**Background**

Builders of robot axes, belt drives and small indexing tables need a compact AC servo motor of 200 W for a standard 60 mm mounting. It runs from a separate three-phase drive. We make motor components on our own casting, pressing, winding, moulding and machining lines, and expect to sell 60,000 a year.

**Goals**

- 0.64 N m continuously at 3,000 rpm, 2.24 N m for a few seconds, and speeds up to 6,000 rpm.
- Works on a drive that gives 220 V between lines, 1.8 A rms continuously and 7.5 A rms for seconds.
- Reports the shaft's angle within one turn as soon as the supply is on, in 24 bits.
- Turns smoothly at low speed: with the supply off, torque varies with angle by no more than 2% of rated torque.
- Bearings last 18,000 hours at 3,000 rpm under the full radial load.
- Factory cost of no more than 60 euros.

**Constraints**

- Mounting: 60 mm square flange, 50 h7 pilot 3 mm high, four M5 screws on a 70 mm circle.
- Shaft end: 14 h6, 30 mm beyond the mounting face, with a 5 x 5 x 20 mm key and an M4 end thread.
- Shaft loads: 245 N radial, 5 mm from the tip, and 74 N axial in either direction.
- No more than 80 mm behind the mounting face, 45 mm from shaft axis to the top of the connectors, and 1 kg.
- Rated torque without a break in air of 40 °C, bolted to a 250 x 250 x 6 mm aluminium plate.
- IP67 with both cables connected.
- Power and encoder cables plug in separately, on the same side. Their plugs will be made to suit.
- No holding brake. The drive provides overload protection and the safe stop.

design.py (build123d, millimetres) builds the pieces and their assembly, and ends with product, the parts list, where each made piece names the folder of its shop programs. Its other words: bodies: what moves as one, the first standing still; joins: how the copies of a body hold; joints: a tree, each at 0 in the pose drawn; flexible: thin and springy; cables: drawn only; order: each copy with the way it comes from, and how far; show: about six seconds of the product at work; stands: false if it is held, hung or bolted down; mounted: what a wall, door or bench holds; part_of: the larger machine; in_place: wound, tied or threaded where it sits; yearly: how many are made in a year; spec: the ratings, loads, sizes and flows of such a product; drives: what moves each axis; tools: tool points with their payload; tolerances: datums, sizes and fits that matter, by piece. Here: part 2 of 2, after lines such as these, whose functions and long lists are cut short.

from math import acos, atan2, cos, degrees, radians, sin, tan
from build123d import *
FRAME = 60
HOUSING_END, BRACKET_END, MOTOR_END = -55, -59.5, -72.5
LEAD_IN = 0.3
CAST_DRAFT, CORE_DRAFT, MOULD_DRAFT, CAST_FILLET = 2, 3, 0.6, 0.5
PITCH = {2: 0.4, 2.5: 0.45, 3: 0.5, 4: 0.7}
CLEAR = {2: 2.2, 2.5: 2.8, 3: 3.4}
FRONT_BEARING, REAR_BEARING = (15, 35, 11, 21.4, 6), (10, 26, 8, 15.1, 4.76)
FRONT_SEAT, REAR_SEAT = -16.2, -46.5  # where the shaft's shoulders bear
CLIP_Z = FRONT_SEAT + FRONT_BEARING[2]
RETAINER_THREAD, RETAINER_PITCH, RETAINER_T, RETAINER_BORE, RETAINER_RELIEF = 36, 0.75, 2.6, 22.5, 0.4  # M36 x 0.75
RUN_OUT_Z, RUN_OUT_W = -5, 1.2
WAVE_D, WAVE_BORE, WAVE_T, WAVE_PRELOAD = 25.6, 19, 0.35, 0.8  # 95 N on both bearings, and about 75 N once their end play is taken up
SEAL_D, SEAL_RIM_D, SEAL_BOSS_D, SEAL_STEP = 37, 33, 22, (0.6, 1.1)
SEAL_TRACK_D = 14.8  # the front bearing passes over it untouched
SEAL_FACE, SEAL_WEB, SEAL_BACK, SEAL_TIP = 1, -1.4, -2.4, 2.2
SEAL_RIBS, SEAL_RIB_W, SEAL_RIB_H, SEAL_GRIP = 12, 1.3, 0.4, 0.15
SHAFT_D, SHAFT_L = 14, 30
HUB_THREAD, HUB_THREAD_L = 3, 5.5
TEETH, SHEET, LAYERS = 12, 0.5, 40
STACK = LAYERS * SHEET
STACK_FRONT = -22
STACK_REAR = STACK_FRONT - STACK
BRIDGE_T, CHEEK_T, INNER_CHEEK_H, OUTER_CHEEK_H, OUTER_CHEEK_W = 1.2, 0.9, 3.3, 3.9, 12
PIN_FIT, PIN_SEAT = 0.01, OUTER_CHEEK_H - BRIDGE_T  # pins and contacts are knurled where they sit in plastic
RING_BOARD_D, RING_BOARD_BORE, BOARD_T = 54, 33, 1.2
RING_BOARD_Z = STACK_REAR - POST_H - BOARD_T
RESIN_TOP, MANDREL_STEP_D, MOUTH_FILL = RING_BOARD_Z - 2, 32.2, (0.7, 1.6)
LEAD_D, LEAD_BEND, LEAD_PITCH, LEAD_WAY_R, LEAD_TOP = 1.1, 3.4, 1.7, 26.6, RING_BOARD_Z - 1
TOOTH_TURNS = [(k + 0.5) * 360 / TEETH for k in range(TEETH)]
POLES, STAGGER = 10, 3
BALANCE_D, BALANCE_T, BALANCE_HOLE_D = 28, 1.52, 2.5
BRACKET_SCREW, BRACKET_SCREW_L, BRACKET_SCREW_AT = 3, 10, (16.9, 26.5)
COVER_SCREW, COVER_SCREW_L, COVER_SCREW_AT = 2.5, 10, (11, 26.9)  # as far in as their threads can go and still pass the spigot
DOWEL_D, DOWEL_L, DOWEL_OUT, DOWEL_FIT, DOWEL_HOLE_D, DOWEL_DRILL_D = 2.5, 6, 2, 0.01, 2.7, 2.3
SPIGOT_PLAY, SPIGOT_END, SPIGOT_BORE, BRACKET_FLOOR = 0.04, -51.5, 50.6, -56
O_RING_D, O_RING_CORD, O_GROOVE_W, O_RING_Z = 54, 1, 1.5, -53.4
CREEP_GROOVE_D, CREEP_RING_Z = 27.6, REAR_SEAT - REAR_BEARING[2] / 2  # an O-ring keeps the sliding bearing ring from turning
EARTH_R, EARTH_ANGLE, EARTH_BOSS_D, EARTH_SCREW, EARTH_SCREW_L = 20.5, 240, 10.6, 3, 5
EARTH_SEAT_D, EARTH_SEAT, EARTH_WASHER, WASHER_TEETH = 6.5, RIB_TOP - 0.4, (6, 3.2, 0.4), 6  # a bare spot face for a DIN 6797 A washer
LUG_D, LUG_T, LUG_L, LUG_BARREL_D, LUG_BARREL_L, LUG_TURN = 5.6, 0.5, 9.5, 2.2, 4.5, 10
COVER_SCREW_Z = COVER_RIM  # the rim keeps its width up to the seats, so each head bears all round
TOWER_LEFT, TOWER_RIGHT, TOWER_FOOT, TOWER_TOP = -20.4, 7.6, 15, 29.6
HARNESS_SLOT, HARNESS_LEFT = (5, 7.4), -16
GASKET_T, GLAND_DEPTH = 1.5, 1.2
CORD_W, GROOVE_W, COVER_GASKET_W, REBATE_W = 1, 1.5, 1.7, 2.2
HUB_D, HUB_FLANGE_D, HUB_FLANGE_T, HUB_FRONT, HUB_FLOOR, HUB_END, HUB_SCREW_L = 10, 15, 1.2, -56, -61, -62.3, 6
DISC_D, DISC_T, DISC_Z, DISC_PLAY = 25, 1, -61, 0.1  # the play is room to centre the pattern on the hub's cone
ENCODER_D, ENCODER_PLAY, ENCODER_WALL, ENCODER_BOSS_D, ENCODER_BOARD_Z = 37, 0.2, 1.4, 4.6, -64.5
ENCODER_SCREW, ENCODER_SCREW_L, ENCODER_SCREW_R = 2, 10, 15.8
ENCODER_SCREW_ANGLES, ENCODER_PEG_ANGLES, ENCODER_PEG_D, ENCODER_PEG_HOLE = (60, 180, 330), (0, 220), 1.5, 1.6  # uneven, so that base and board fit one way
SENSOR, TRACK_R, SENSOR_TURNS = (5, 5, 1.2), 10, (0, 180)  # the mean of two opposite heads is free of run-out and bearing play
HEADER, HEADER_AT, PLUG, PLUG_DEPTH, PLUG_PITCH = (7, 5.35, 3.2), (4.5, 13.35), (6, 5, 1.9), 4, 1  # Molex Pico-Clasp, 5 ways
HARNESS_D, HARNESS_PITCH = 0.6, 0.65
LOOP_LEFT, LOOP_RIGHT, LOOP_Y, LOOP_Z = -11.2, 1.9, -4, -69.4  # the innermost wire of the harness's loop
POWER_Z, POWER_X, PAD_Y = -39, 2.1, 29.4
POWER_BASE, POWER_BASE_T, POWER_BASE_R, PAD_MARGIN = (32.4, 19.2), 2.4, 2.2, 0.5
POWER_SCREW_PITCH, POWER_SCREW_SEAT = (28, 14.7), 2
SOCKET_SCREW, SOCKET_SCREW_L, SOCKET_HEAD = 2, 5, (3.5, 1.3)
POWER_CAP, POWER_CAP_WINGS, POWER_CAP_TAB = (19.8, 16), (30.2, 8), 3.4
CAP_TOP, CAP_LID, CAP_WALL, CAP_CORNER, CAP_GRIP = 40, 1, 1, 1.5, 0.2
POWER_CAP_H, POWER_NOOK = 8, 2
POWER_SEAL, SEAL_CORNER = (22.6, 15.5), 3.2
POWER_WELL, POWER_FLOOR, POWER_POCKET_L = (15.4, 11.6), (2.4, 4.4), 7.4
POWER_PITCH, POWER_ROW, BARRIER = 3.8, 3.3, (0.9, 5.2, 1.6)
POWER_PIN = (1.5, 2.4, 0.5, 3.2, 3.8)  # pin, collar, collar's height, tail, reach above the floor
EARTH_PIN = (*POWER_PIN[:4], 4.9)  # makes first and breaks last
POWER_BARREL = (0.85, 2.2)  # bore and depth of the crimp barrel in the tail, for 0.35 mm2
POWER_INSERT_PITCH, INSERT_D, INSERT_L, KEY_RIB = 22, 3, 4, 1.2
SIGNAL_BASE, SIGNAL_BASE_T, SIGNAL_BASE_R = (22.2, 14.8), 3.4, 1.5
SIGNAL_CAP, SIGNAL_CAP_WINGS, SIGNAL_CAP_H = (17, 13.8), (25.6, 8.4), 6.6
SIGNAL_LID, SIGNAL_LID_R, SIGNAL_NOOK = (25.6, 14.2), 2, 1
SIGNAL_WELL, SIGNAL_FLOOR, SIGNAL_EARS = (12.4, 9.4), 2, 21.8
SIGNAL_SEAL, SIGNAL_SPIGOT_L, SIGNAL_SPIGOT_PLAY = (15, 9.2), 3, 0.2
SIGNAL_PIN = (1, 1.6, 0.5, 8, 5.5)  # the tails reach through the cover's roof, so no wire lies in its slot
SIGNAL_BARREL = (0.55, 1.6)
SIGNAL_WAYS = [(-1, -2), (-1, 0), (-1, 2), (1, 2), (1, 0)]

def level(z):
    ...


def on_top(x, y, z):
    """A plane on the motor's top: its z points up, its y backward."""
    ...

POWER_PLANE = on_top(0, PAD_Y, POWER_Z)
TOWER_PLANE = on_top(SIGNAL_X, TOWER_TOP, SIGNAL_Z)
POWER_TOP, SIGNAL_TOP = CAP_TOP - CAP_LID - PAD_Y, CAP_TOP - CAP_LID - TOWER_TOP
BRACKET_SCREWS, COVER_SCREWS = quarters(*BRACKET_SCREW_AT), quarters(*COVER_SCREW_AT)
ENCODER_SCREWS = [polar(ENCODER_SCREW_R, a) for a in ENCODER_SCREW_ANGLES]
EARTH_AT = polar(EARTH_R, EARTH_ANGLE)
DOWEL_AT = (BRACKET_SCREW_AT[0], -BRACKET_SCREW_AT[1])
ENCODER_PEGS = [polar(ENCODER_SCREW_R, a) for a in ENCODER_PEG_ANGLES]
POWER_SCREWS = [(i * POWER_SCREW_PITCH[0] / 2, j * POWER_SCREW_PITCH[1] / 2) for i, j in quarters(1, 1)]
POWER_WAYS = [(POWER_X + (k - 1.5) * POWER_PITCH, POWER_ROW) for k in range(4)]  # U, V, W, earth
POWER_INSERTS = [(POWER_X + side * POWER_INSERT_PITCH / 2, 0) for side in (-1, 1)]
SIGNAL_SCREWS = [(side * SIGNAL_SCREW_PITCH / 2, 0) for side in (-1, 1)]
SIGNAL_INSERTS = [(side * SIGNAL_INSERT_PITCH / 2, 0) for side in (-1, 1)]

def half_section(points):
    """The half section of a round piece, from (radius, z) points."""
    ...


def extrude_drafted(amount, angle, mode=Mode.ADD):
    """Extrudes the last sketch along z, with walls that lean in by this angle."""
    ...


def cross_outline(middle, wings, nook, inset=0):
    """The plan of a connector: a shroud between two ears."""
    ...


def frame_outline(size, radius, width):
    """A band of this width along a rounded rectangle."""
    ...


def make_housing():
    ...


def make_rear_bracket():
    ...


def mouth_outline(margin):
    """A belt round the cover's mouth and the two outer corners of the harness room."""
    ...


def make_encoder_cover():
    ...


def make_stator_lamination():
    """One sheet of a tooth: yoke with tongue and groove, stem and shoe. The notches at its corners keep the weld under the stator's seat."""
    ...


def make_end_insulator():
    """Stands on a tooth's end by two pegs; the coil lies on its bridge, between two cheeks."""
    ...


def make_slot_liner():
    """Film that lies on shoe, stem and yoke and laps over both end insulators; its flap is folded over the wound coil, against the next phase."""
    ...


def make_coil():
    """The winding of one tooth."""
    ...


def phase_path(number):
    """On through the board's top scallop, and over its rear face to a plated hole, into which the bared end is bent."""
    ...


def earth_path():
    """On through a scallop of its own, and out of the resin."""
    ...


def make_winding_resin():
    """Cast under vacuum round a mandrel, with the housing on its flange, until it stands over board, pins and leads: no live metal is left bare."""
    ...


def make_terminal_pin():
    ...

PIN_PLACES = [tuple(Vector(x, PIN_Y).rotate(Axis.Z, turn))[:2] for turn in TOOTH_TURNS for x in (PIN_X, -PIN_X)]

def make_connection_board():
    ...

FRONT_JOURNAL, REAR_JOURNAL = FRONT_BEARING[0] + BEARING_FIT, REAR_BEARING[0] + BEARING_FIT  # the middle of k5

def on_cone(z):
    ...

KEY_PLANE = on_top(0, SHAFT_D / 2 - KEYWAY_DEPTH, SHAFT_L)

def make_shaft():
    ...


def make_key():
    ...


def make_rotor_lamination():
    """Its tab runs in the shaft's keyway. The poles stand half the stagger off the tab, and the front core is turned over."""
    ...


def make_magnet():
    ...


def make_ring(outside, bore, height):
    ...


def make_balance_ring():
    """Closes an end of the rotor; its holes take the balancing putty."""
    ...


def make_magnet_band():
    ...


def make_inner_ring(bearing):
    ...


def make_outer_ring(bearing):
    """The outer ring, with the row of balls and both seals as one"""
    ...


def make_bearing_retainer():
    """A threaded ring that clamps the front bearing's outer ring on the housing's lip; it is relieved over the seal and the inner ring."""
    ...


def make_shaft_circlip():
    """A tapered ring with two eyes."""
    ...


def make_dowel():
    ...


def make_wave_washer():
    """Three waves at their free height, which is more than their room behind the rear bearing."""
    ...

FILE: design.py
def make_oil_seal():
    rim, boss, lip = SEAL_RIM_D / 2, SEAL_BOSS_D / 2, SEAL_TRACK_D / 2 - SEAL_GRIP
    outside, step = SEAL_D / 2 + SEAL_GRIP / 2, SEAL_WEB + SEAL_STEP[1]
    with BuildPart() as seal:
        revolve(half_section([
            (outside - LEAD_IN, SEAL_BACK), (outside, SEAL_BACK + 0.6), (outside, SEAL_FACE), (rim, SEAL_FACE), (rim - 0.4, SEAL_WEB),
            (boss + SEAL_STEP[0], SEAL_WEB), (boss + SEAL_STEP[0], step), (boss, step),
            (boss - 0.2, SEAL_FACE - 0.4), (boss - 0.6, SEAL_FACE), (boss - 1.6, SEAL_FACE), (boss - 2, SEAL_FACE - 0.6),
            (lip + 0.7, SEAL_TIP), (lip, SEAL_TIP), (lip, SEAL_TIP - 0.8), (boss - 2.4, SEAL_WEB + 0.6), (boss - 1.4, SEAL_BACK),
        ]), Axis.Z)
        with PolarLocations((rim + boss) / 2, SEAL_RIBS, 180 / SEAL_RIBS), Locations((0, 0, SEAL_WEB)):
            Box(rim - boss + 0.4, SEAL_RIB_W, 2 * SEAL_RIB_H)
        with BuildSketch(level(SEAL_WEB + SEAL_RIB_H)):
            with PolarLocations(rim - 0.6, SEAL_RIBS, 180 / SEAL_RIBS):
                Circle(1)
        extrude(amount=SEAL_FACE - SEAL_WEB, mode=Mode.SUBTRACT)
    return seal.part


def make_o_ring(bore):
    with BuildPart() as ring:
        Torus((bore + O_RING_CORD) / 2, O_RING_CORD / 2)
    return ring.part


def make_cover_gasket():
    with BuildPart() as gasket:
        with BuildSketch():
            add(mouth_outline(COVER_GASKET_W))
            add(mouth_outline(0), mode=Mode.SUBTRACT)
        extrude(amount=GASKET_T)
    return gasket.part


def receptacle_seal(size):
    with BuildPart() as seal:
        extrude(frame_outline(size, SEAL_CORNER, CORD_W), GASKET_T)
        fillet(seal.edges().filter_by(Axis.Z, reverse=True), LEAD_IN)
    return seal.part


def make_encoder_gasket():
    """Runs round the harness slot and both screws."""
    return receptacle_seal(SIGNAL_SEAL)


def make_power_seal():
    return receptacle_seal(POWER_SEAL)


# Encoder

HUB_OUTSIDE = [
    (HUB_D / 2 - LEAD_IN, HUB_FRONT), (HUB_D / 2, HUB_FRONT - LEAD_IN), (HUB_D / 2, DISC_Z + HUB_FLANGE_T), (HUB_FLANGE_D / 2, DISC_Z + HUB_FLANGE_T),
    (HUB_FLANGE_D / 2, DISC_Z), (HUB_D / 2, DISC_Z), (HUB_D / 2, HUB_END + LEAD_IN), (HUB_D / 2 - LEAD_IN, HUB_END),
]
HUB_INSIDE = [(on_cone(HUB_FRONT)[0] + LEAD_IN, HUB_FRONT), on_cone(HUB_FRONT - LEAD_IN), on_cone(HUB_FLOOR), (CLEAR[HUB_THREAD] / 2, HUB_FLOOR)]


def make_disc_hub():
    """The screw draws it onto the shaft's cone, which centres and grips it."""
    with BuildPart() as hub:
        revolve(half_section([*HUB_OUTSIDE, (CLEAR[HUB_THREAD] / 2, HUB_END), *HUB_INSIDE[::-1]]), Axis.Z)
    return hub.part


def make_code_disc():
    return make_ring(DISC_D, HUB_D + DISC_PLAY, DISC_T)


def make_encoder_base():
    """A ring that shuts light and dust out from the disc and holds the board at the sensor's gap."""
    height = BRACKET_END - ENCODER_BOARD_Z
    lean = height * tan(radians(MOULD_DRAFT))
    outside, inside = ENCODER_D / 2 + lean, ENCODER_D / 2 - ENCODER_WALL
    with BuildPart() as base:
        revolve(half_section([(inside, 0), (outside, 0), (outside - lean, height), (inside + lean, height)]), Axis.Z)
        with BuildSketch():
            with Locations(*ENCODER_SCREWS):
                Circle(ENCODER_BOSS_D / 2)
        extrude_drafted(height, MOULD_DRAFT)
        with BuildSketch():
            with Locations(*ENCODER_PEGS):
                Circle(ENCODER_BOSS_D / 2)
        extrude_drafted(ENCODER_WALL, MOULD_DRAFT)
        with BuildSketch():
            with Locations(*ENCODER_PEGS):
                Circle(ENCODER_PEG_D / 2)
        extrude_drafted(-BOARD_T, CORE_DRAFT)
        with Locations(*ENCODER_SCREWS):
            Hole(CLEAR[ENCODER_SCREW] / 2)
    return base.part


def make_encoder_board():
    """Its parts side faces the cover, so its x is the motor's -x."""
    with BuildPart() as board:
        with BuildSketch():
            Circle(ENCODER_D / 2)
            with Locations(*[(-x, y) for x, y in ENCODER_SCREWS]):
                Circle(CLEAR[ENCODER_SCREW] / 2, mode=Mode.SUBTRACT)
            with Locations(*[(-x, y) for x, y in ENCODER_PEGS]):
                Circle(ENCODER_PEG_HOLE / 2, mode=Mode.SUBTRACT)
        extrude(amount=BOARD_T)
    return board.part


def make_optical_sensor():
    """A light source and a chip with the photodiodes of both tracks, side by side behind two windows."""
    with BuildPart() as sensor:
        with BuildSketch():
            Rectangle(*SENSOR[:2])
        extrude(amount=-SENSOR[2])
        with BuildSketch(level(-SENSOR[2])):
            with Locations((0, SENSOR[1] / 4)):
                Circle(SENSOR[0] / 8)
            with Locations((0, -SENSOR[1] / 5)):
                Rectangle(0.7 * SENSOR[0], 0.4 * SENSOR[1])
        extrude(amount=LEAD_IN, mode=Mode.SUBTRACT)
    return sensor.part


def plug_outline():
    """The section of the harness plug; a rib off its middle keys it."""
    with BuildSketch(on_top(0, HEADER[1] / 2 - PLUG_DEPTH, HEADER[2] / 2)) as outline:
        Rectangle(PLUG[0], PLUG[2])
        with Locations((0, -PLUG[2] / 4)):
            Rectangle(PLUG[0] + 0.4, PLUG[2] / 4)
    return outline.sketch


def make_board_socket():
    with BuildPart() as socket:
        with BuildSketch():
            Rectangle(*HEADER[:2])
        extrude(amount=HEADER[2])
        extrude(plug_outline(), PLUG_DEPTH, mode=Mode.SUBTRACT)
    return socket.part


def make_harness_plug():
    with BuildPart() as plug:
        extrude(plug_outline(), PLUG[1])
    return plug.part


# Connectors


def well_outline(size):
    """The mouth of a shroud, with the rib that keys the plug."""
    with BuildSketch() as outline:
        RectangleRounded(*size, 0.8)
        with Locations((size[0] / 4, -size[1] / 2)):
            RectangleRounded(KEY_RIB, 2 * KEY_RIB, LEAD_IN, mode=Mode.SUBTRACT)
    return outline.sketch


def floor_pocket():
    """Cores the power receptacle's floor out in front of the contacts."""
    with BuildPart() as pocket:
        with BuildSketch():
            with Locations((POWER_X, (POWER_POCKET_L - POWER_WELL[1]) / 2)):
                RectangleRounded(POWER_WELL[0], POWER_POCKET_L, 2)
        extrude_drafted(POWER_FLOOR[0], MOULD_DRAFT)
    return pocket.part


def make_power_receptacle():
    """Each contact's tail ends 1.2 mm up its own hole: 4.7 mm of creepage to the next, and 3 mm to the iron, before the resin fills the slot."""
    with BuildPart() as body:
        with BuildSketch():
            RectangleRounded(*POWER_BASE, POWER_BASE_R)
        extrude_drafted(POWER_BASE_T, MOULD_DRAFT)
        fillet(body.edges().group_by(Axis.Z)[-1], 0.2)
        with BuildSketch(level(POWER_SCREW_SEAT)):
            with Locations(*[(x + 1 if x > 0 else x - 1, y + 1 if y > 0 else y - 1) for x, y in POWER_SCREWS]):
                RectangleRounded(SOCKET_HEAD[0] + 2.6, SOCKET_HEAD[0] + 2.6, 2)
        extrude(amount=1, mode=Mode.SUBTRACT)
        with BuildSketch(level(POWER_BASE_T)):
            with Locations((POWER_X, 0)):
                add(cross_outline(POWER_CAP, POWER_CAP_WINGS, POWER_NOOK, CAP_WALL + 0.2))
        extrude_drafted(POWER_TOP - POWER_BASE_T, MOULD_DRAFT)
        with BuildSketch(level(POWER_TOP)):
            with Locations((POWER_X, 0)):
                add(well_outline(POWER_WELL))
        extrude_drafted(POWER_FLOOR[1] - POWER_TOP, MOULD_DRAFT, mode=Mode.SUBTRACT)
        add(floor_pocket(), mode=Mode.SUBTRACT)
        extrude(frame_outline(POWER_SEAL, SEAL_CORNER, GROOVE_W), GLAND_DEPTH, mode=Mode.SUBTRACT)
        # Barriers give over 4 mm of creepage between the contacts' collars
        with BuildSketch(level(POWER_FLOOR[1])):
            with Locations((POWER_X, POWER_ROW)), GridLocations(POWER_PITCH, 0, len(POWER_WAYS) - 1, 1):
                Rectangle(*BARRIER[:2])
        extrude_drafted(BARRIER[2], MOULD_DRAFT)
        with BuildSketch(level(POWER_TOP)):
            with Locations(*POWER_INSERTS):
                Circle(INSERT_D / 2)
        extrude_drafted(POWER_BASE_T - POWER_TOP, MOULD_DRAFT, mode=Mode.SUBTRACT)
        with Locations(*POWER_WAYS):
            Hole((POWER_PIN[0] - PIN_FIT) / 2)
        with Locations(*POWER_SCREWS):
            Hole(CLEAR[SOCKET_SCREW] / 2)
    return body.part


def make_encoder_receptacle():
    with BuildPart() as body:
        with BuildSketch():
            RectangleRounded(*SIGNAL_BASE, SIGNAL_BASE_R)
        extrude_drafted(SIGNAL_BASE_T, MOULD_DRAFT)
        with BuildSketch(level(SIGNAL_BASE_T)):
            add(cross_outline(SIGNAL_CAP, (SIGNAL_EARS + 2 * (CAP_WALL + 0.2), SIGNAL_CAP_WINGS[1]), SIGNAL_NOOK, CAP_WALL + 0.2))
        extrude_drafted(SIGNAL_TOP - SIGNAL_BASE_T, MOULD_DRAFT)
        with BuildSketch(level(SIGNAL_TOP)):
            add(well_outline(SIGNAL_WELL))
        extrude_drafted(SIGNAL_FLOOR - SIGNAL_TOP, MOULD_DRAFT, mode=Mode.SUBTRACT)
        with BuildSketch(level(SIGNAL_TOP)):
            with Locations(*SIGNAL_INSERTS):
                Circle(INSERT_D / 2)
        extrude_drafted(SIGNAL_FLOOR - SIGNAL_TOP, MOULD_DRAFT, mode=Mode.SUBTRACT)
        extrude(frame_outline(SIGNAL_SEAL, SEAL_CORNER, GROOVE_W), GLAND_DEPTH, mode=Mode.SUBTRACT)
        with BuildSketch():
            SlotOverall(*(size - SIGNAL_SPIGOT_PLAY for size in HARNESS_SLOT[::-1]), rotation=90)
        extrude_drafted(-SIGNAL_SPIGOT_L, MOULD_DRAFT)
        with Locations(*SIGNAL_WAYS):
            Hole((SIGNAL_PIN[0] - PIN_FIT) / 2)
        with Locations(*SIGNAL_SCREWS):
            Hole(CLEAR[SOCKET_SCREW] / 2)
    return body.part


def cap_skirt(middle, wings, nook, height):
    """Hangs under a cap's lid and grips the shroud."""
    with BuildPart() as skirt:
        with BuildSketch():
            add(cross_outline(middle, wings, nook))
        extrude_drafted(CAP_LID - height, MOULD_DRAFT)
        with BuildSketch(level(CAP_LID - height)):
            add(cross_outline(middle, wings, nook, CAP_WALL + 0.2 + CAP_GRIP))
        extrude_drafted(height - CAP_LID, MOULD_DRAFT, mode=Mode.SUBTRACT)
    return skirt.part


def make_power_cap():
    with BuildPart() as cap:
        with BuildSketch():
            add(cross_outline(POWER_CAP, POWER_CAP_WINGS, POWER_NOOK))
            with Locations((-POWER_CAP_WINGS[0] / 2, 0)):
                RectangleRounded(2 * POWER_CAP_TAB, POWER_CAP_WINGS[1], 1)
        extrude_drafted(CAP_LID, MOULD_DRAFT)
        fillet(cap.edges().group_by(Axis.Z)[-1], LEAD_IN)
        add(cap_skirt(POWER_CAP, POWER_CAP_WINGS, POWER_NOOK, POWER_CAP_H))
    return cap.part


def make_encoder_cap():
    with BuildPart() as cap:
        with BuildSketch():
            RectangleRounded(*SIGNAL_LID, SIGNAL_LID_R)
        extrude_drafted(CAP_LID, MOULD_DRAFT)
        fillet(cap.edges().group_by(Axis.Z)[-1], LEAD_IN)
        add(cap_skirt(SIGNAL_CAP, SIGNAL_CAP_WINGS, SIGNAL_NOOK, SIGNAL_CAP_H))
    return cap.part


def contact_section(d, collar, collar_h, tail, reach, bore, depth):
    """A pin with a collar; its tail is a crimp barrel, drawn before the lead is crimped in it"""
    r, point = d / 2, d / 5
    return [
        (0, depth - tail), (bore / 2, depth - tail), (bore / 2, -tail), (r, -tail), (r, 0),
        (collar / 2, 0), (collar / 2, collar_h), (r, collar_h), (r, reach - 2 * point), (r - point, reach), (0, reach),
    ]


def contact(pin, barrel):
    with BuildPart() as body:
        revolve(half_section(contact_section(*pin, *barrel)), Axis.Z)
    return body.part


def make_power_contact():
    return contact(POWER_PIN, POWER_BARREL)


def make_earth_contact():
    return contact(EARTH_PIN, POWER_BARREL)


def make_encoder_contact():
    return contact(SIGNAL_PIN, SIGNAL_BARREL)


def make_earth_washer():
    """Its teeth bite into seat and lug; they are drawn pressed flat"""
    outside, bore, thickness = EARTH_WASHER
    with BuildPart() as washer:
        with BuildSketch():
            Circle(outside / 2)
            Circle(bore / 2, mode=Mode.SUBTRACT)
            with PolarLocations(outside / 2, WASHER_TEETH):
                Circle((outside - bore) / 4, mode=Mode.SUBTRACT)
        extrude(amount=thickness)
    return washer.part


def make_earth_lug():
    with BuildPart() as lug:
        with BuildSketch():
            Circle(LUG_D / 2)
            Rectangle(LUG_BARREL_D, LUG_L, align=(Align.CENTER, Align.MIN))
            Circle(CLEAR[EARTH_SCREW] / 2, mode=Mode.SUBTRACT)
        extrude(amount=LUG_T)
        with BuildSketch(on_top(0, LUG_L, LUG_BARREL_D / 2 + 0.1)):
            Circle(LUG_BARREL_D / 2)
            Circle(LEAD_D / 2, mode=Mode.SUBTRACT)
        extrude(amount=-LUG_BARREL_L)
    return lug.part


# Screws


def make_screw(size, length, head_d, head_h, crown, key=None):
    """A hexagon socket of this key, or else a cross recess."""
    with BuildPart() as screw:
        with BuildSketch():
            Circle(head_d / 2)
        extrude(amount=head_h)
        fillet(screw.edges().group_by(Axis.Z)[-1], crown)
        with BuildSketch():
            Circle(size / 2)
        extrude(amount=-length)
        chamfer(screw.edges().group_by(Axis.Z)[0], 0.12 * size)
        with BuildSketch(level(head_h)):
            if key:
                RegularPolygon(key / 2, 6, major_radius=False)
            else:
                Rectangle(size, size / 4)
                Rectangle(size / 4, size)
        extrude(amount=-0.55 * head_h, mode=Mode.SUBTRACT)
    return screw.part


MOTOR = Location(Plane((0, 0, FRAME / 2), x_dir=(0, 1, 0), z_dir=(1, 0, 0)))
BACKWARD = Rot(0, 180, 0)
POWER = MOTOR * Location(POWER_PLANE)
SIGNAL = MOTOR * Location(TOWER_PLANE)
BOARD = MOTOR * Pos(0, 0, ENCODER_BOARD_Z) * BACKWARD
SOCKET = BOARD * Pos(*HEADER_AT, BOARD_T)
EARTH = MOTOR * Pos(*EARTH_AT, EARTH_SEAT) * Rot(0, 0, EARTH_ANGLE + LUG_TURN)
LUG = EARTH * Pos(0, 0, EARTH_WASHER[2])
TOOTH_PLACES = [MOTOR * Rot(0, 0, turn) * Pos(0, 0, STACK_FRONT - STACK / 2) for turn in TOOTH_TURNS]
ROW_PLACES = [MOTOR * Pos(0, 0, STACK_FRONT) * BACKWARD, MOTOR * Pos(0, 0, STACK_REAR)]

if __name__ == "__main__":
    stator_sheet, rotor_sheet, magnet, balance_ring = make_stator_lamination(), make_rotor_lamination(), make_magnet(), make_balance_ring()
    insulator, liner, coil, pin = make_end_insulator(), make_slot_liner(), make_coil(), make_terminal_pin()
    power_contact, encoder_contact, sensor = make_power_contact(), make_encoder_contact(), make_optical_sensor()
    insert = make_ring(INSERT_D, SOCKET_SCREW, -INSERT_L)
    bracket_screw = make_screw(BRACKET_SCREW, BRACKET_SCREW_L, 5.5, 3, 0.3, key=2.5)
    cover_screw = make_screw(COVER_SCREW, COVER_SCREW_L, 4.5, 2.5, 0.3, key=2)
    encoder_screw = make_screw(ENCODER_SCREW, ENCODER_SCREW_L, 3.8, 2, 0.2, key=1.5)
    hub_screw = make_screw(HUB_THREAD, HUB_SCREW_L, 5.7, 1.65, 1.4, key=2)
    earth_screw = make_screw(EARTH_SCREW, EARTH_SCREW_L, 5.7, 1.65, 1.4, key=2)
    socket_screw = make_screw(SOCKET_SCREW, SOCKET_SCREW_L, *SOCKET_HEAD, 0.6)

    assembly = Compound(children=[
        MOTOR * make_housing(),  # Housing-1
        MOTOR * make_rear_bracket(),  # Rear bracket-1
        MOTOR * make_encoder_cover(),  # Encoder cover-1
        MOTOR * make_shaft(),  # Shaft-1
        MOTOR * Location(KEY_PLANE) * make_key(),  # Key-1
        MOTOR * make_oil_seal(),  # Oil seal-1
        *[tooth * Pos(0, 0, k * SHEET - STACK / 2) * stator_sheet for tooth in TOOTH_PLACES for k in range(LAYERS)],  # Stator lamination
        *[tooth * end * Pos(0, 0, STACK / 2) * insulator for tooth in TOOTH_PLACES for end in (Rot(), BACKWARD)],  # End insulator
        *[tooth * side * liner for tooth in TOOTH_PLACES for side in (Rot(), BACKWARD)],  # Slot liner
        *[tooth * coil for tooth in TOOTH_PLACES],  # Coil
        *[MOTOR * Pos(x, y, STACK_REAR - BRIDGE_T) * BACKWARD * pin for x, y in PIN_PLACES],  # Terminal pin
        MOTOR * make_winding_resin(),  # Winding resin-1
        MOTOR * Pos(0, 0, RING_BOARD_Z) * make_connection_board(),  # Connection board-1
        *[row * Pos(0, 0, k * SHEET) * rotor_sheet for row in ROW_PLACES for k in range(LAYERS // 2)],  # Rotor lamination
        *[row * Rot(0, 0, k * 360 / POLES + STAGGER / 2) * magnet for row in ROW_PLACES for k in range(POLES)],  # Magnet
        *[row * Pos(0, 0, -BALANCE_T) * balance_ring for row in ROW_PLACES],  # Balance ring
        MOTOR * Pos(0, 0, STACK_REAR) * make_magnet_band(),  # Magnet band-1
        MOTOR * Pos(0, 0, FRONT_SEAT) * make_inner_ring(FRONT_BEARING),  # Front bearing inner-1
        MOTOR * Pos(0, 0, FRONT_SEAT) * make_outer_ring(FRONT_BEARING),  # Front bearing outer-1
        MOTOR * Pos(0, 0, REAR_SEAT) * BACKWARD * make_inner_ring(REAR_BEARING),  # Rear bearing inner-1
        MOTOR * Pos(0, 0, REAR_SEAT) * BACKWARD * make_outer_ring(REAR_BEARING),  # Rear bearing outer-1
        MOTOR * Pos(0, 0, CLIP_Z) * make_bearing_retainer(),  # Bearing retainer-1
        MOTOR * Pos(0, 0, CLIP_Z) * make_shaft_circlip(),  # Shaft circlip-1
        MOTOR * Pos(0, 0, BRACKET_FLOOR - WAVE_PRELOAD / 2) * make_wave_washer(),  # Wave washer-1
        MOTOR * Pos(0, 0, O_RING_Z) * make_o_ring(O_RING_D),  # O-ring-1
        MOTOR * Pos(0, 0, CREEP_RING_Z) * make_o_ring(REAR_BEARING[1]),  # Bearing O-ring-1
        MOTOR * Pos(*DOWEL_AT, HOUSING_END - DOWEL_OUT) * make_dowel(),  # Dowel-1
        *[MOTOR * Pos(x, y, BRACKET_END) * BACKWARD * bracket_screw for x, y in BRACKET_SCREWS],  # Bracket screw
        EARTH * make_earth_washer(),  # Earth washer-1
        LUG * make_earth_lug(),  # Earth lug-1
        LUG * Pos(0, 0, LUG_T) * earth_screw,  # Earth screw-1
        MOTOR * make_disc_hub(),  # Disc hub-1
        MOTOR * Pos(0, 0, DISC_Z - DISC_T) * make_code_disc(),  # Code disc-1
        MOTOR * Pos(0, 0, HUB_END) * BACKWARD * hub_screw,  # Hub screw-1
        MOTOR * Pos(0, 0, ENCODER_BOARD_Z) * make_encoder_base(),  # Encoder base-1
        BOARD * make_encoder_board(),  # Encoder board-1
        *[BOARD * Rot(0, 0, turn) * Pos(0, -TRACK_R) * sensor for turn in SENSOR_TURNS],  # Optical sensor
        SOCKET * make_board_socket(),  # Board socket-1
        SOCKET * make_harness_plug(),  # Harness plug-1
        *[MOTOR * Pos(x, y, ENCODER_BOARD_Z - BOARD_T) * BACKWARD * encoder_screw for x, y in ENCODER_SCREWS],  # Encoder screw
        MOTOR * Pos(0, 0, BRACKET_END - GASKET_T) * make_cover_gasket(),  # Cover gasket-1
        *[MOTOR * Pos(x, y, COVER_SCREW_Z) * BACKWARD * cover_screw for x, y in COVER_SCREWS],  # Cover screw
        POWER * make_power_receptacle(),  # Power receptacle-1
        POWER * Pos(0, 0, GLAND_DEPTH - GASKET_T) * make_power_seal(),  # Power seal-1
        *[POWER * Pos(x, y, POWER_FLOOR[1]) * power_contact for x, y in POWER_WAYS[:-1]],  # Power contact
        POWER * Pos(*POWER_WAYS[-1], POWER_FLOOR[1]) * make_earth_contact(),  # Earth contact-1
        *[POWER * Pos(x, y, POWER_TOP) * insert for x, y in POWER_INSERTS],  # Insert
        *[POWER * Pos(x, y, POWER_SCREW_SEAT) * socket_screw for x, y in POWER_SCREWS],  # Receptacle screw
        POWER * Pos(POWER_X, 0, POWER_TOP) * make_power_cap(),  # Power cap-1
        SIGNAL * make_encoder_receptacle(),  # Encoder receptacle-1
        SIGNAL * Pos(0, 0, GLAND_DEPTH - GASKET_T) * make_encoder_gasket(),  # Encoder gasket-1
        *[SIGNAL * Pos(x, y, SIGNAL_FLOOR) * encoder_contact for x, y in SIGNAL_WAYS],  # Encoder contact
        *[SIGNAL * Pos(x, y, SIGNAL_TOP) * insert for x, y in SIGNAL_INSERTS],  # Insert
        *[SIGNAL * Pos(x, y, SIGNAL_FLOOR) * socket_screw for x, y in SIGNAL_SCREWS],  # Receptacle screw
        SIGNAL * Pos(0, 0, SIGNAL_TOP) * make_encoder_cap(),  # Encoder cap-1
    ])


# Joins, leads and the order of assembly

FRONT, REAR, ABOVE = [1, 0, 0], [-1, 0, 0], [0, 0, 1]


def copies(name, count, lot=0):
    """The names of one lot of so many copies."""
    return [f"{name}-{lot * count + k + 1}" for k in range(count)]


def way(place, direction):
    return list(((place * Pos(*direction)).position - place.position).normalized())


def via(place, point, direction):
    return ["stator", list((place * Pos(*point)).position), way(place, direction)]


def put(names, side, travel):
    return {"put": [names] if isinstance(names, str) else names, "from": side, "travel": travel}


def bonded(sheets):
    """Sheets with a bonding varnish, baked into a stack."""
    return [[a, b, "glue"] for a, b in zip(sheets, sheets[1:])]


def tooth_joins(k):
    sheets, (front, rear), coil = copies("Stator lamination", LAYERS, k), copies("End insulator", 2, k), f"Coil-{k + 1}"
    return [
        *bonded(sheets),
        *[[sheets[layer], copies("Stator lamination", LAYERS, (k + 1) % TEETH)[layer], "weld"] for layer in (LAYERS // 4, 3 * LAYERS // 4)],
        *[[sheet, "Housing-1", "glue"] for sheet in sheets[20:-3:8]],
        # The winding resin bonds coil, insulators and liners to the tooth
        [front, sheets[-1], "glue"], [rear, sheets[0], "glue"],
        *[[coil, piece, "glue"] for piece in (front, rear, *copies("Slot liner", 2, k))],
        *[[pin, other, how] for pin in copies("Terminal pin", 2, k) for other, how in ((rear, "press"), (coil, "solder"), ("Connection board-1", "solder"))],
    ]


def tooth_group(k):
    sheets, (front, rear) = copies("Stator lamination", LAYERS, k), copies("End insulator", 2, k)
    return {"group": f"tooth {k + 1}", "steps": [
        {"put": sheets[:1]},
        *[put(sheet, FRONT, 2) for sheet in sheets[1:]],
        put(copies("Slot liner", 2, k), FRONT, 25),
        put(front, FRONT, 8),
        put(rear, REAR, 8),
        put(copies("Terminal pin", 2, k), REAR, 10),
        {"put": [f"Coil-{k + 1}"], "in_place": "wound"},
    ]}


def core_joins(row):
    sheets, ring = copies("Rotor lamination", LAYERS // 2, row), f"Balance ring-{row + 1}"
    return [
        *bonded([ring, *sheets]),
        # Retaining compound bonds ring and core on their seat; the tabs in the keyway set the stagger and bear the torque
        *[[piece, "Shaft-1", "glue"] for piece in (ring, *sheets)],
        *[[magnet, other, "glue"] for magnet in copies("Magnet", POLES, row) for other in (sheets[LAYERS // 4], ring, "Magnet band-1")],
    ]

def core_group(row):
    sheets = copies("Rotor lamination", LAYERS // 2, row)
    return {"group": f"core {row + 1}", "steps": [{"put": sheets[:1]}, *[put(sheet, FRONT if row else REAR, 2) for sheet in sheets[1:]]]}


def phase_lead(number, colour):
    return {"d": LEAD_D, "finish": f"{colour} plastic", "through": [via(MOTOR, *point) for point in phase_path(number)]}


def earth_lead():
    """Goes halfway round the bearing's boss, so that its lug can be screwed down with the bracket off."""
    return {"d": LEAD_D, "finish": "#9acd32 plastic", "through": [
        *[via(MOTOR, *point) for point in earth_path()],
        *[via(MOTOR * Rot(0, 0, angle), (EARTH_R, 0, RESIN_TOP - LEAD_D), (0, -1, 0)) for angle in (0, -45)],
        via(LUG, (0, LUG_L, LUG_BARREL_D / 2 + 0.1), (0, -1, 0)),
    ]}


def harness_wire(k, colour):
    """Lies in a loop behind the board, so that the plug can be reached with the cover off."""
    plug = ((2 - k) * PLUG_PITCH, HEADER[1] / 2 - PLUG_DEPTH + PLUG[1], HEADER[2] / 2)
    end = (MOTOR.inverse() * SOCKET * Pos(*plug)).position
    spread = (len(SIGNAL_WAYS) - 1 - k) * HARNESS_PITCH
    left, right = LOOP_LEFT - spread, LOOP_RIGHT + spread
    return {"d": HARNESS_D, "finish": f"{colour} plastic", "through": [
        via(SIGNAL, (*SIGNAL_WAYS[k], SIGNAL_FLOOR - SIGNAL_PIN[3]), (0, 0, -1)),
        *[via(MOTOR, (left, y, LOOP_Z), (0, -1, 0)) for y in (TOWER_FOOT - 1, LOOP_Y)],
        via(MOTOR, ((left + right) / 2, LOOP_Y - (right - left) / 2, LOOP_Z), (1, 0, 0)),
        *[via(MOTOR, (right, y, LOOP_Z), (0, 1, 0)) for y in (LOOP_Y, end.Y)],
        via(MOTOR, ((right + end.X) / 2, end.Y + (right - end.X) / 2, (LOOP_Z + end.Z) / 2), (end.X - right, 0, end.Z - LOOP_Z)),
        via(SOCKET, plug, (0, -1, 0)),
    ]}


PAINT, PLASTIC = "#3a3c42 paint", "#2e3036 plastic"
POWER_CONTACTS = [*copies("Power contact", 3), "Earth contact-1"]
LOAD_POINT = [SHAFT_L - 5, 0, FRAME / 2]

product = {
    "name": "AC servo motor 200 W",
    "yearly": 60000,
    "pieces": {
        "Housing": {"folder": "housing", "material": "aluminium A380", "finish": PAINT, "inside": "aluminium",
                    "threads": [{"male": False, "d": RETAINER_THREAD, "pitch": RETAINER_PITCH, "from": [0, 0, SEAL_BACK], "to": [0, 0, RUN_OUT_Z]}]},
        "Bearing retainer": {"folder": "bearing_retainer", "material": "free-cutting steel 11SMnPb30", "finish": "blackened steel",
                             "threads": [{"male": True, "d": RETAINER_THREAD, "pitch": RETAINER_PITCH, "from": [0, 0, 0], "to": [0, 0, RETAINER_T]}]},
        "Rear bracket": {"folder": "rear_bracket", "material": "aluminium A380", "finish": PAINT},
        "Encoder cover": {"folder": "encoder_cover", "material": "aluminium A380", "finish": PAINT},
        "Shaft": {"folder": "shaft", "material": "steel C45", "finish": "steel"},
        # The electrical steel is bought as strip with an insulating, bonding varnish on both sides
        "Stator lamination": {"folder": "stator_lamination", "material": "electrical steel M400-50A", "finish": "steel"},
        "Rotor lamination": {"folder": "rotor_lamination", "material": "electrical steel M400-50A", "finish": "steel"},
        "Balance ring": {"folder": "balance_ring", "material": "brass C260", "finish": "brass"},
        "End insulator": {"folder": "end_insulator", "material": "PBT-GF30 V0", "finish": "#e8e2d0 plastic"},
        "Slot liner": {"folder": "slot_liner", "material": "PET", "finish": "white plastic"},
        "Terminal pin": {"folder": "terminal_pin", "material": "brass C260", "finish": "tin"},
        "Connection board": {"folder": "connection_board", "material": "FR4", "finish": "green plastic"},
        "Disc hub": {"folder": "disc_hub", "material": "aluminium 6061-T6", "finish": "aluminium"},
        "Encoder base": {"folder": "encoder_base", "material": "PPS-GF40", "finish": "black plastic"},
        "Encoder board": {"folder": "encoder_board", "material": "FR4", "finish": "green plastic"},
        "Power receptacle": {"folder": "power_receptacle", "material": "PBT-GF30 V0", "finish": PLASTIC},
        "Encoder receptacle": {"folder": "encoder_receptacle", "material": "PBT-GF30 V0", "finish": PLASTIC},
        "Power contact": {"folder": "power_contact", "material": "brass C260", "finish": "silver"},
        "Earth contact": {"folder": "earth_contact", "material": "brass C260", "finish": "silver"},
        "Encoder contact": {"folder": "encoder_contact", "material": "brass C260", "finish": "gold"},
        "Power cap": {"folder": "power_cap", "material": "TPE", "finish": "#3c3f47 plastic"},
        "Encoder cap": {"folder": "encoder_cap", "material": "TPE", "finish": "#3c3f47 plastic"},
        "Power seal": {"folder": "power_seal", "material": "rubber NBR", "finish": "black rubber"},
        "Cover gasket": {"folder": "cover_gasket", "material": "rubber NBR", "finish": "black rubber"},
        "Encoder gasket": {"folder": "encoder_gasket", "material": "rubber NBR", "finish": "black rubber"},
        # 210 turns a tooth give 4.7 ohms a phase and 165 V between lines at 6,000 rpm; 0.64 N m at 1.42 A rms cold and 1.55 A rms hot, and 2.4 N m at 6.6 A rms as the teeth saturate
        # Wire, resin and tape are bought by the reel and drum; the maker winds and pours them, and each is drawn as one solid
        "Coil": {"bought": "enamelled copper wire 0.25, class 180: motor winding of 210 turns", "material": "copper", "finish": "copper", "grams": 5.9},
        "Winding resin": {"bought": "epoxy potting resin, alumina filled, class 180", "finish": "#7a5a34 plastic", "grams": 50},
        "Magnet": {"bought": "NdFeB N42SH motor arc magnet 7.3 x 9.9 x 2.6, nickel plated", "finish": "nickel", "grams": 1.17},
        "Magnet band": {"bought": "glass-fibre epoxy banding tape 0.2", "finish": "#d9c98a plastic", "grams": 0.7},
        # Both bearings are sealed and greased for life; their C3 clearance leaves play after pressing and at running heat
        "Front bearing inner": {"bought": "BEARING 6202-2RS C3", "material": "bearing steel 100Cr6", "finish": "steel"},
        "Front bearing outer": {"bought": "BEARING 6202-2RS C3", "material": "bearing steel 100Cr6", "finish": "steel"},
        "Rear bearing inner": {"bought": "BEARING 6000-2RS C3", "material": "bearing steel 100Cr6", "finish": "steel"},
        "Rear bearing outer": {"bought": "BEARING 6000-2RS C3", "material": "bearing steel 100Cr6", "finish": "steel"},
        "Shaft circlip": {"bought": "circlip DIN 471 15 x 1", "material": "spring steel", "finish": "blackened steel", "flexible": True},
        "Wave washer": {"bought": "wave washer 19 x 25.6 x 0.35, bearing preload", "material": "spring steel", "finish": "blackened steel", "flexible": True},
        # A seal maker's part for this motor, in no standard size; its steel case is not drawn apart
        "Oil seal": {"bought": "rotary shaft lip seal 14.8 x 37 x 4.6, NBR on a steel case", "material": "rubber NBR", "finish": "black rubber", "grams": 5},
        "O-ring": {"bought": "ORING 54x1", "material": "rubber NBR"},
        "Bearing O-ring": {"bought": "ORING 26x1", "material": "rubber NBR"},
        "Dowel": {"bought": "ISO2338 2.5x6"},
        "Key": {"bought": "parallel key DIN 6885 5 x 5 x 20, one end round", "material": "steel C45", "finish": "steel"},
        "Code disc": {"bought": "reflective glass code disc 25 x 10.1 x 1, 1024 lines and a 10-bit absolute code track", "material": "glass", "finish": "chrome", "grams": 1},
        "Optical sensor": {"bought": "reflective absolute encoder chip with LED and 14-bit interpolator, 24 bits a turn over SPI, 3.3 V 35 mA, to 115 C", "finish": "black plastic", "grams": 0.05},
        "Board socket": {"bought": "connector Molex Pico-Clasp 202396-0507, 50 V 1 A, to 105 C", "finish": "#e8e2d0 plastic", "grams": 0.1},
        "Harness plug": {"bought": "plug Molex Pico-Clasp 501330-0500 with crimp terminals, 50 V 1 A, to 105 C", "finish": "white plastic", "grams": 0.1},
        "Earth lug": {"bought": "crimp ring terminal M3, 0.5 mm2", "material": "copper", "finish": "tin"},
        "Earth washer": {"bought": "toothed lock washer DIN 6797 A 3.2", "material": "spring steel", "finish": "zinc steel"},
        "Insert": {"bought": "INSERT M2x4"},
        # The bearing retainer and all screws but the earth screw go in with thread locker, which is not listed as a join
        "Bracket screw": {"bought": "ISO4762 M3x10"},
        "Cover screw": {"bought": "ISO4762 M2.5x10"},
        "Encoder screw": {"bought": "ISO4762 M2x10"},
        "Hub screw": {"bought": "ISO7380 M3x6"},
        "Earth screw": {"bought": "ISO7380 M3x5"},
        "Receptacle screw": {"bought": "pan head screw JIS B1111 M2 x 5, cross recess", "material": "bolt steel 23MnB4", "finish": "blackened steel",
                             "threads": [{"male": True, "d": SOCKET_SCREW, "pitch": PITCH[SOCKET_SCREW], "from": [0, 0, 0], "to": [0, 0, -SOCKET_SCREW_L]}]},
    },
    # Both journals are ground to k5
    "tolerances": {"Shaft": {"features": [
        {"at": [FRONT_JOURNAL / 2, 0, FRONT_SEAT + FRONT_BEARING[2] / 2], "size": "js5"},
        {"at": [REAR_JOURNAL / 2, 0, REAR_SEAT - REAR_BEARING[2] / 2], "size": "js5"},
    ]}},
    "bodies": {
        "stator": ["Housing-1"],
        "rotor": ["Shaft-1", "Key-1", *copies("Rotor lamination", LAYERS), *copies("Magnet", 2 * POLES), *copies("Balance ring", 2), "Magnet band-1",
                  "Front bearing inner-1", "Rear bearing inner-1", "Shaft circlip-1", "Disc hub-1", "Code disc-1", "Hub screw-1"],
    },
    "joins": [
        *[join for k in range(TEETH) for join in tooth_joins(k)],
        *[["Winding resin-1", piece, "glue"] for piece in ("Housing-1", "Connection board-1")],
        *core_joins(0), *core_joins(1),
        ["Key-1", "Shaft-1", "press"],  # tight between the two flanks only
        ["Front bearing inner-1", "Shaft-1", "press"],
        ["Rear bearing inner-1", "Shaft-1", "press"],
        ["Oil seal-1", "Housing-1", "press"],
        ["Dowel-1", "Housing-1", "press"],
        ["Shaft circlip-1", "Shaft-1", "snap"],
        ["Code disc-1", "Disc hub-1", "glue"],
        *[[sensor, "Encoder board-1", "solder"] for sensor in copies("Optical sensor", 2)],
        ["Board socket-1", "Encoder board-1", "solder"],
        ["Harness plug-1", "Board socket-1", "press"],  # held by the friction lock of the bought pair
        # The knurled inserts, which take the screws of the user's plugs, are melted in as they are pressed
        *[[piece, "Power receptacle-1", "press"] for piece in (*POWER_CONTACTS, *copies("Insert", 2), "Power cap-1")],
        *[[piece, "Encoder receptacle-1", "press"] for piece in (*copies("Encoder contact", 5), *copies("Insert", 2, 1), "Encoder cap-1")],
    ],
    "joints": [{"name": "shaft", "type": "hinge", "on": "stator", "moves": "rotor", "at": [0, 0, FRAME / 2], "axis": FRONT}],
    "drives": [{"joint": "shaft", "by": ["Coil-1", "Magnet-1"], "rated": 0.64, "peak": 2.24, "speed": 36000, "brake": False}],
    "tools": [{"on": "Shaft-1", "at": LOAD_POINT, "payload_kg": 25}],
    # Motor rail: three phases from the separate 220 V drive, 1.42 A rms rated and 6.6 A rms for seconds. Power contacts 1 to 3 (U red, V white, W black)
    #   reach the connection board by crimped 0.35 mm2 ETFE leads; its copper joins the 24 pins in a star. The earth contact (yellow-green) goes to the earth lug.
    # Encoder rail: 5 V, 0.15 A from the drive. Five ETFE wires (5 V, 0 V, data +, data -, shield) run from the encoder contacts to the board's plug;
    #   a regulator there gives both sensors, controller, memory and line driver their 3.3 V.
    #   Each sensor reads the line's number from the code track and divides the line into 16,384 counts, so the rotor's angle is known at standstill
    #   as soon as the supply is on. Whole turns are counted only while it is on; there is no battery.
    # There is no brake and no fan; fuses, overload protection and the stop circuit (safe torque off) are the drive's.
    "cables": [
        *[phase_lead(k, colour) for k, colour in enumerate(("red", "white", "black"))],
        earth_lead(),
        *[harness_wire(k, colour) for k, colour in enumerate(("red", "black", "blue", "white", "grey"))],
    ],
    "order": [
        *[tooth_group(k) for k in range(TEETH)],
        {"group": "wound stator", "steps": [
            {"put": ["@tooth 1"]},
            *[put(f"@tooth {k + 1}", REAR, 35) for k in range(1, TEETH)],
        ]},
        core_group(0),
        core_group(1),
        {"group": "rotor", "steps": [
            {"put": ["Shaft-1"]},
            put("Balance ring-1", REAR, 48),
            put("@core 1", REAR, 45),
            put(copies("Magnet", POLES), REAR, 45),
            put("@core 2", REAR, 35),
            put(copies("Magnet", POLES, 1), REAR, 35),
            put("Balance ring-2", REAR, 25),
            {"put": ["Magnet band-1"], "in_place": "wound"},
        ]},
        {"group": "bracket", "steps": [
            {"put": ["Rear bracket-1"]},
            put("O-ring-1", FRONT, 10),
            put("Wave washer-1", FRONT, 15),
            put("Bearing O-ring-1", FRONT, 10),
            # The lug hangs on its lead, and is screwed down with the bracket held beside the housing
            put("Earth washer-1", FRONT, 10),
            put("Earth lug-1", FRONT, 10),
            put("Earth screw-1", FRONT, 15),
        ]},
        {"group": "power connector", "steps": [
            {"put": ["Power receptacle-1"]},
            put(copies("Insert", 2), ABOVE, 8),
            # Each contact is crimped on its lead first, and follows it down its hole
            put(POWER_CONTACTS, ABOVE, 12),
            put("Power seal-1", [0, 0, -1], 5),
        ]},
        {"group": "encoder connector", "steps": [
            {"put": ["Encoder receptacle-1"]},
            put(copies("Insert", 2, 1), ABOVE, 8),
            put(copies("Encoder contact", 5), ABOVE, 18),
            put("Encoder gasket-1", [0, 0, -1], 10),
        ]},
        {"group": "cover", "steps": [
            {"put": ["Encoder cover-1"]},
            put("@encoder connector", ABOVE, 8),
            put(copies("Receptacle screw", 2, 2), ABOVE, 15),
            put("Cover gasket-1", FRONT, 10),
        ]},
        # The hub turns on a master cone under a microscope; the disc is nudged until its lines run true within 0.005, and its glue is cured by light
        {"group": "disc", "steps": [{"put": ["Disc hub-1"]}, put("Code disc-1", REAR, 5)]},
        {"group": "board", "steps": [{"put": ["Encoder board-1"]}, put(copies("Optical sensor", 2), FRONT, 5), put("Board socket-1", REAR, 8)]},
        {"put": ["Housing-1"]},
        put("Dowel-1", REAR, 10),
        # At 180 C the housing's bore is 0.1 wider than the welded ring
        put("@wound stator", REAR, 45),
        # Its leads go down the slot and out of the open rear, in view
        put("@power connector", ABOVE, 10),
        put(copies("Receptacle screw", 4), ABOVE, 15),
        # Pins and phase leads are all soldered on the board's rear face; surge test and vacuum potting follow
        put("Connection board-1", REAR, 20),
        {"put": ["Winding resin-1"], "in_place": "poured"},
        # A fixture keeps the rotor centred against its magnets until both bearings hold it
        put("@rotor", REAR, 90),
        # Pressed by its inner ring, with a sleeve anvil on the shoulder of the bare rear journal; the housing floats, so the balls take no force
        put(["Front bearing inner-1", "Front bearing outer-1"], FRONT, 50),
        put("Shaft circlip-1", FRONT, 40),
        put("Bearing retainer-1", FRONT, 40),
        # Pressed by its inner ring, with the shaft's tip on the anvil
        put(["Rear bearing inner-1", "Rear bearing outer-1"], REAR, 20),
        put("@bracket", REAR, 20),
        put(copies("Bracket screw", 4), REAR, 15),
        put("@disc", REAR, 10),
        put("Hub screw-1", REAR, 10),
        put("Encoder base-1", REAR, 10),
        put("@board", REAR, 10),
        put(copies("Encoder screw", 3), REAR, 15),
        # The rotor is locked by direct current, and that angle goes into the board's memory as the commutation zero
        put("Harness plug-1", ABOVE, 30),
        put("@cover", REAR, 20),
        put(copies("Cover screw", 4), REAR, 20),
        put("Oil seal-1", FRONT, 40),
        put("Key-1", ABOVE, 10),
        put(["Power cap-1", "Encoder cap-1"], ABOVE, 12),
    ],
    "show": [
        {"move": {"shaft": 90}, "seconds": 0.7},
        {"move": {"shaft": -90}, "seconds": 0.9},
        {"move": {"shaft": 1080}, "seconds": 2.6, "steady": True},
        {"move": {"shaft": 0}, "seconds": 1.8},
    ],
    "stands": False,
    "mounted": ["Housing-1"],
    "part_of": "robot or machine axis",
    "spec": {
        # IP67 holds only with the user's plugs screwed on, which seal both wells; the caps drawn here keep out dust
        "grams": 900, "size": [SHAFT_L - MOTOR_END, FRAME, FRAME / 2 + CAP_TOP], "volts": 220, "watts": 200, "ip": 67,
        "mates": [["Housing-1", "PCD 70"], ["Shaft-1", "M4"]],
        "loads": [
            {"on": "Shaft-1", "newtons": 245, "way": [0, 0, -1], "at": LOAD_POINT},
            {"on": "Shaft-1", "newtons": 74, "way": REAR, "at": LOAD_POINT},
            {"joint": "shaft", "newton_metres": 2.24},
        ],
    },
}
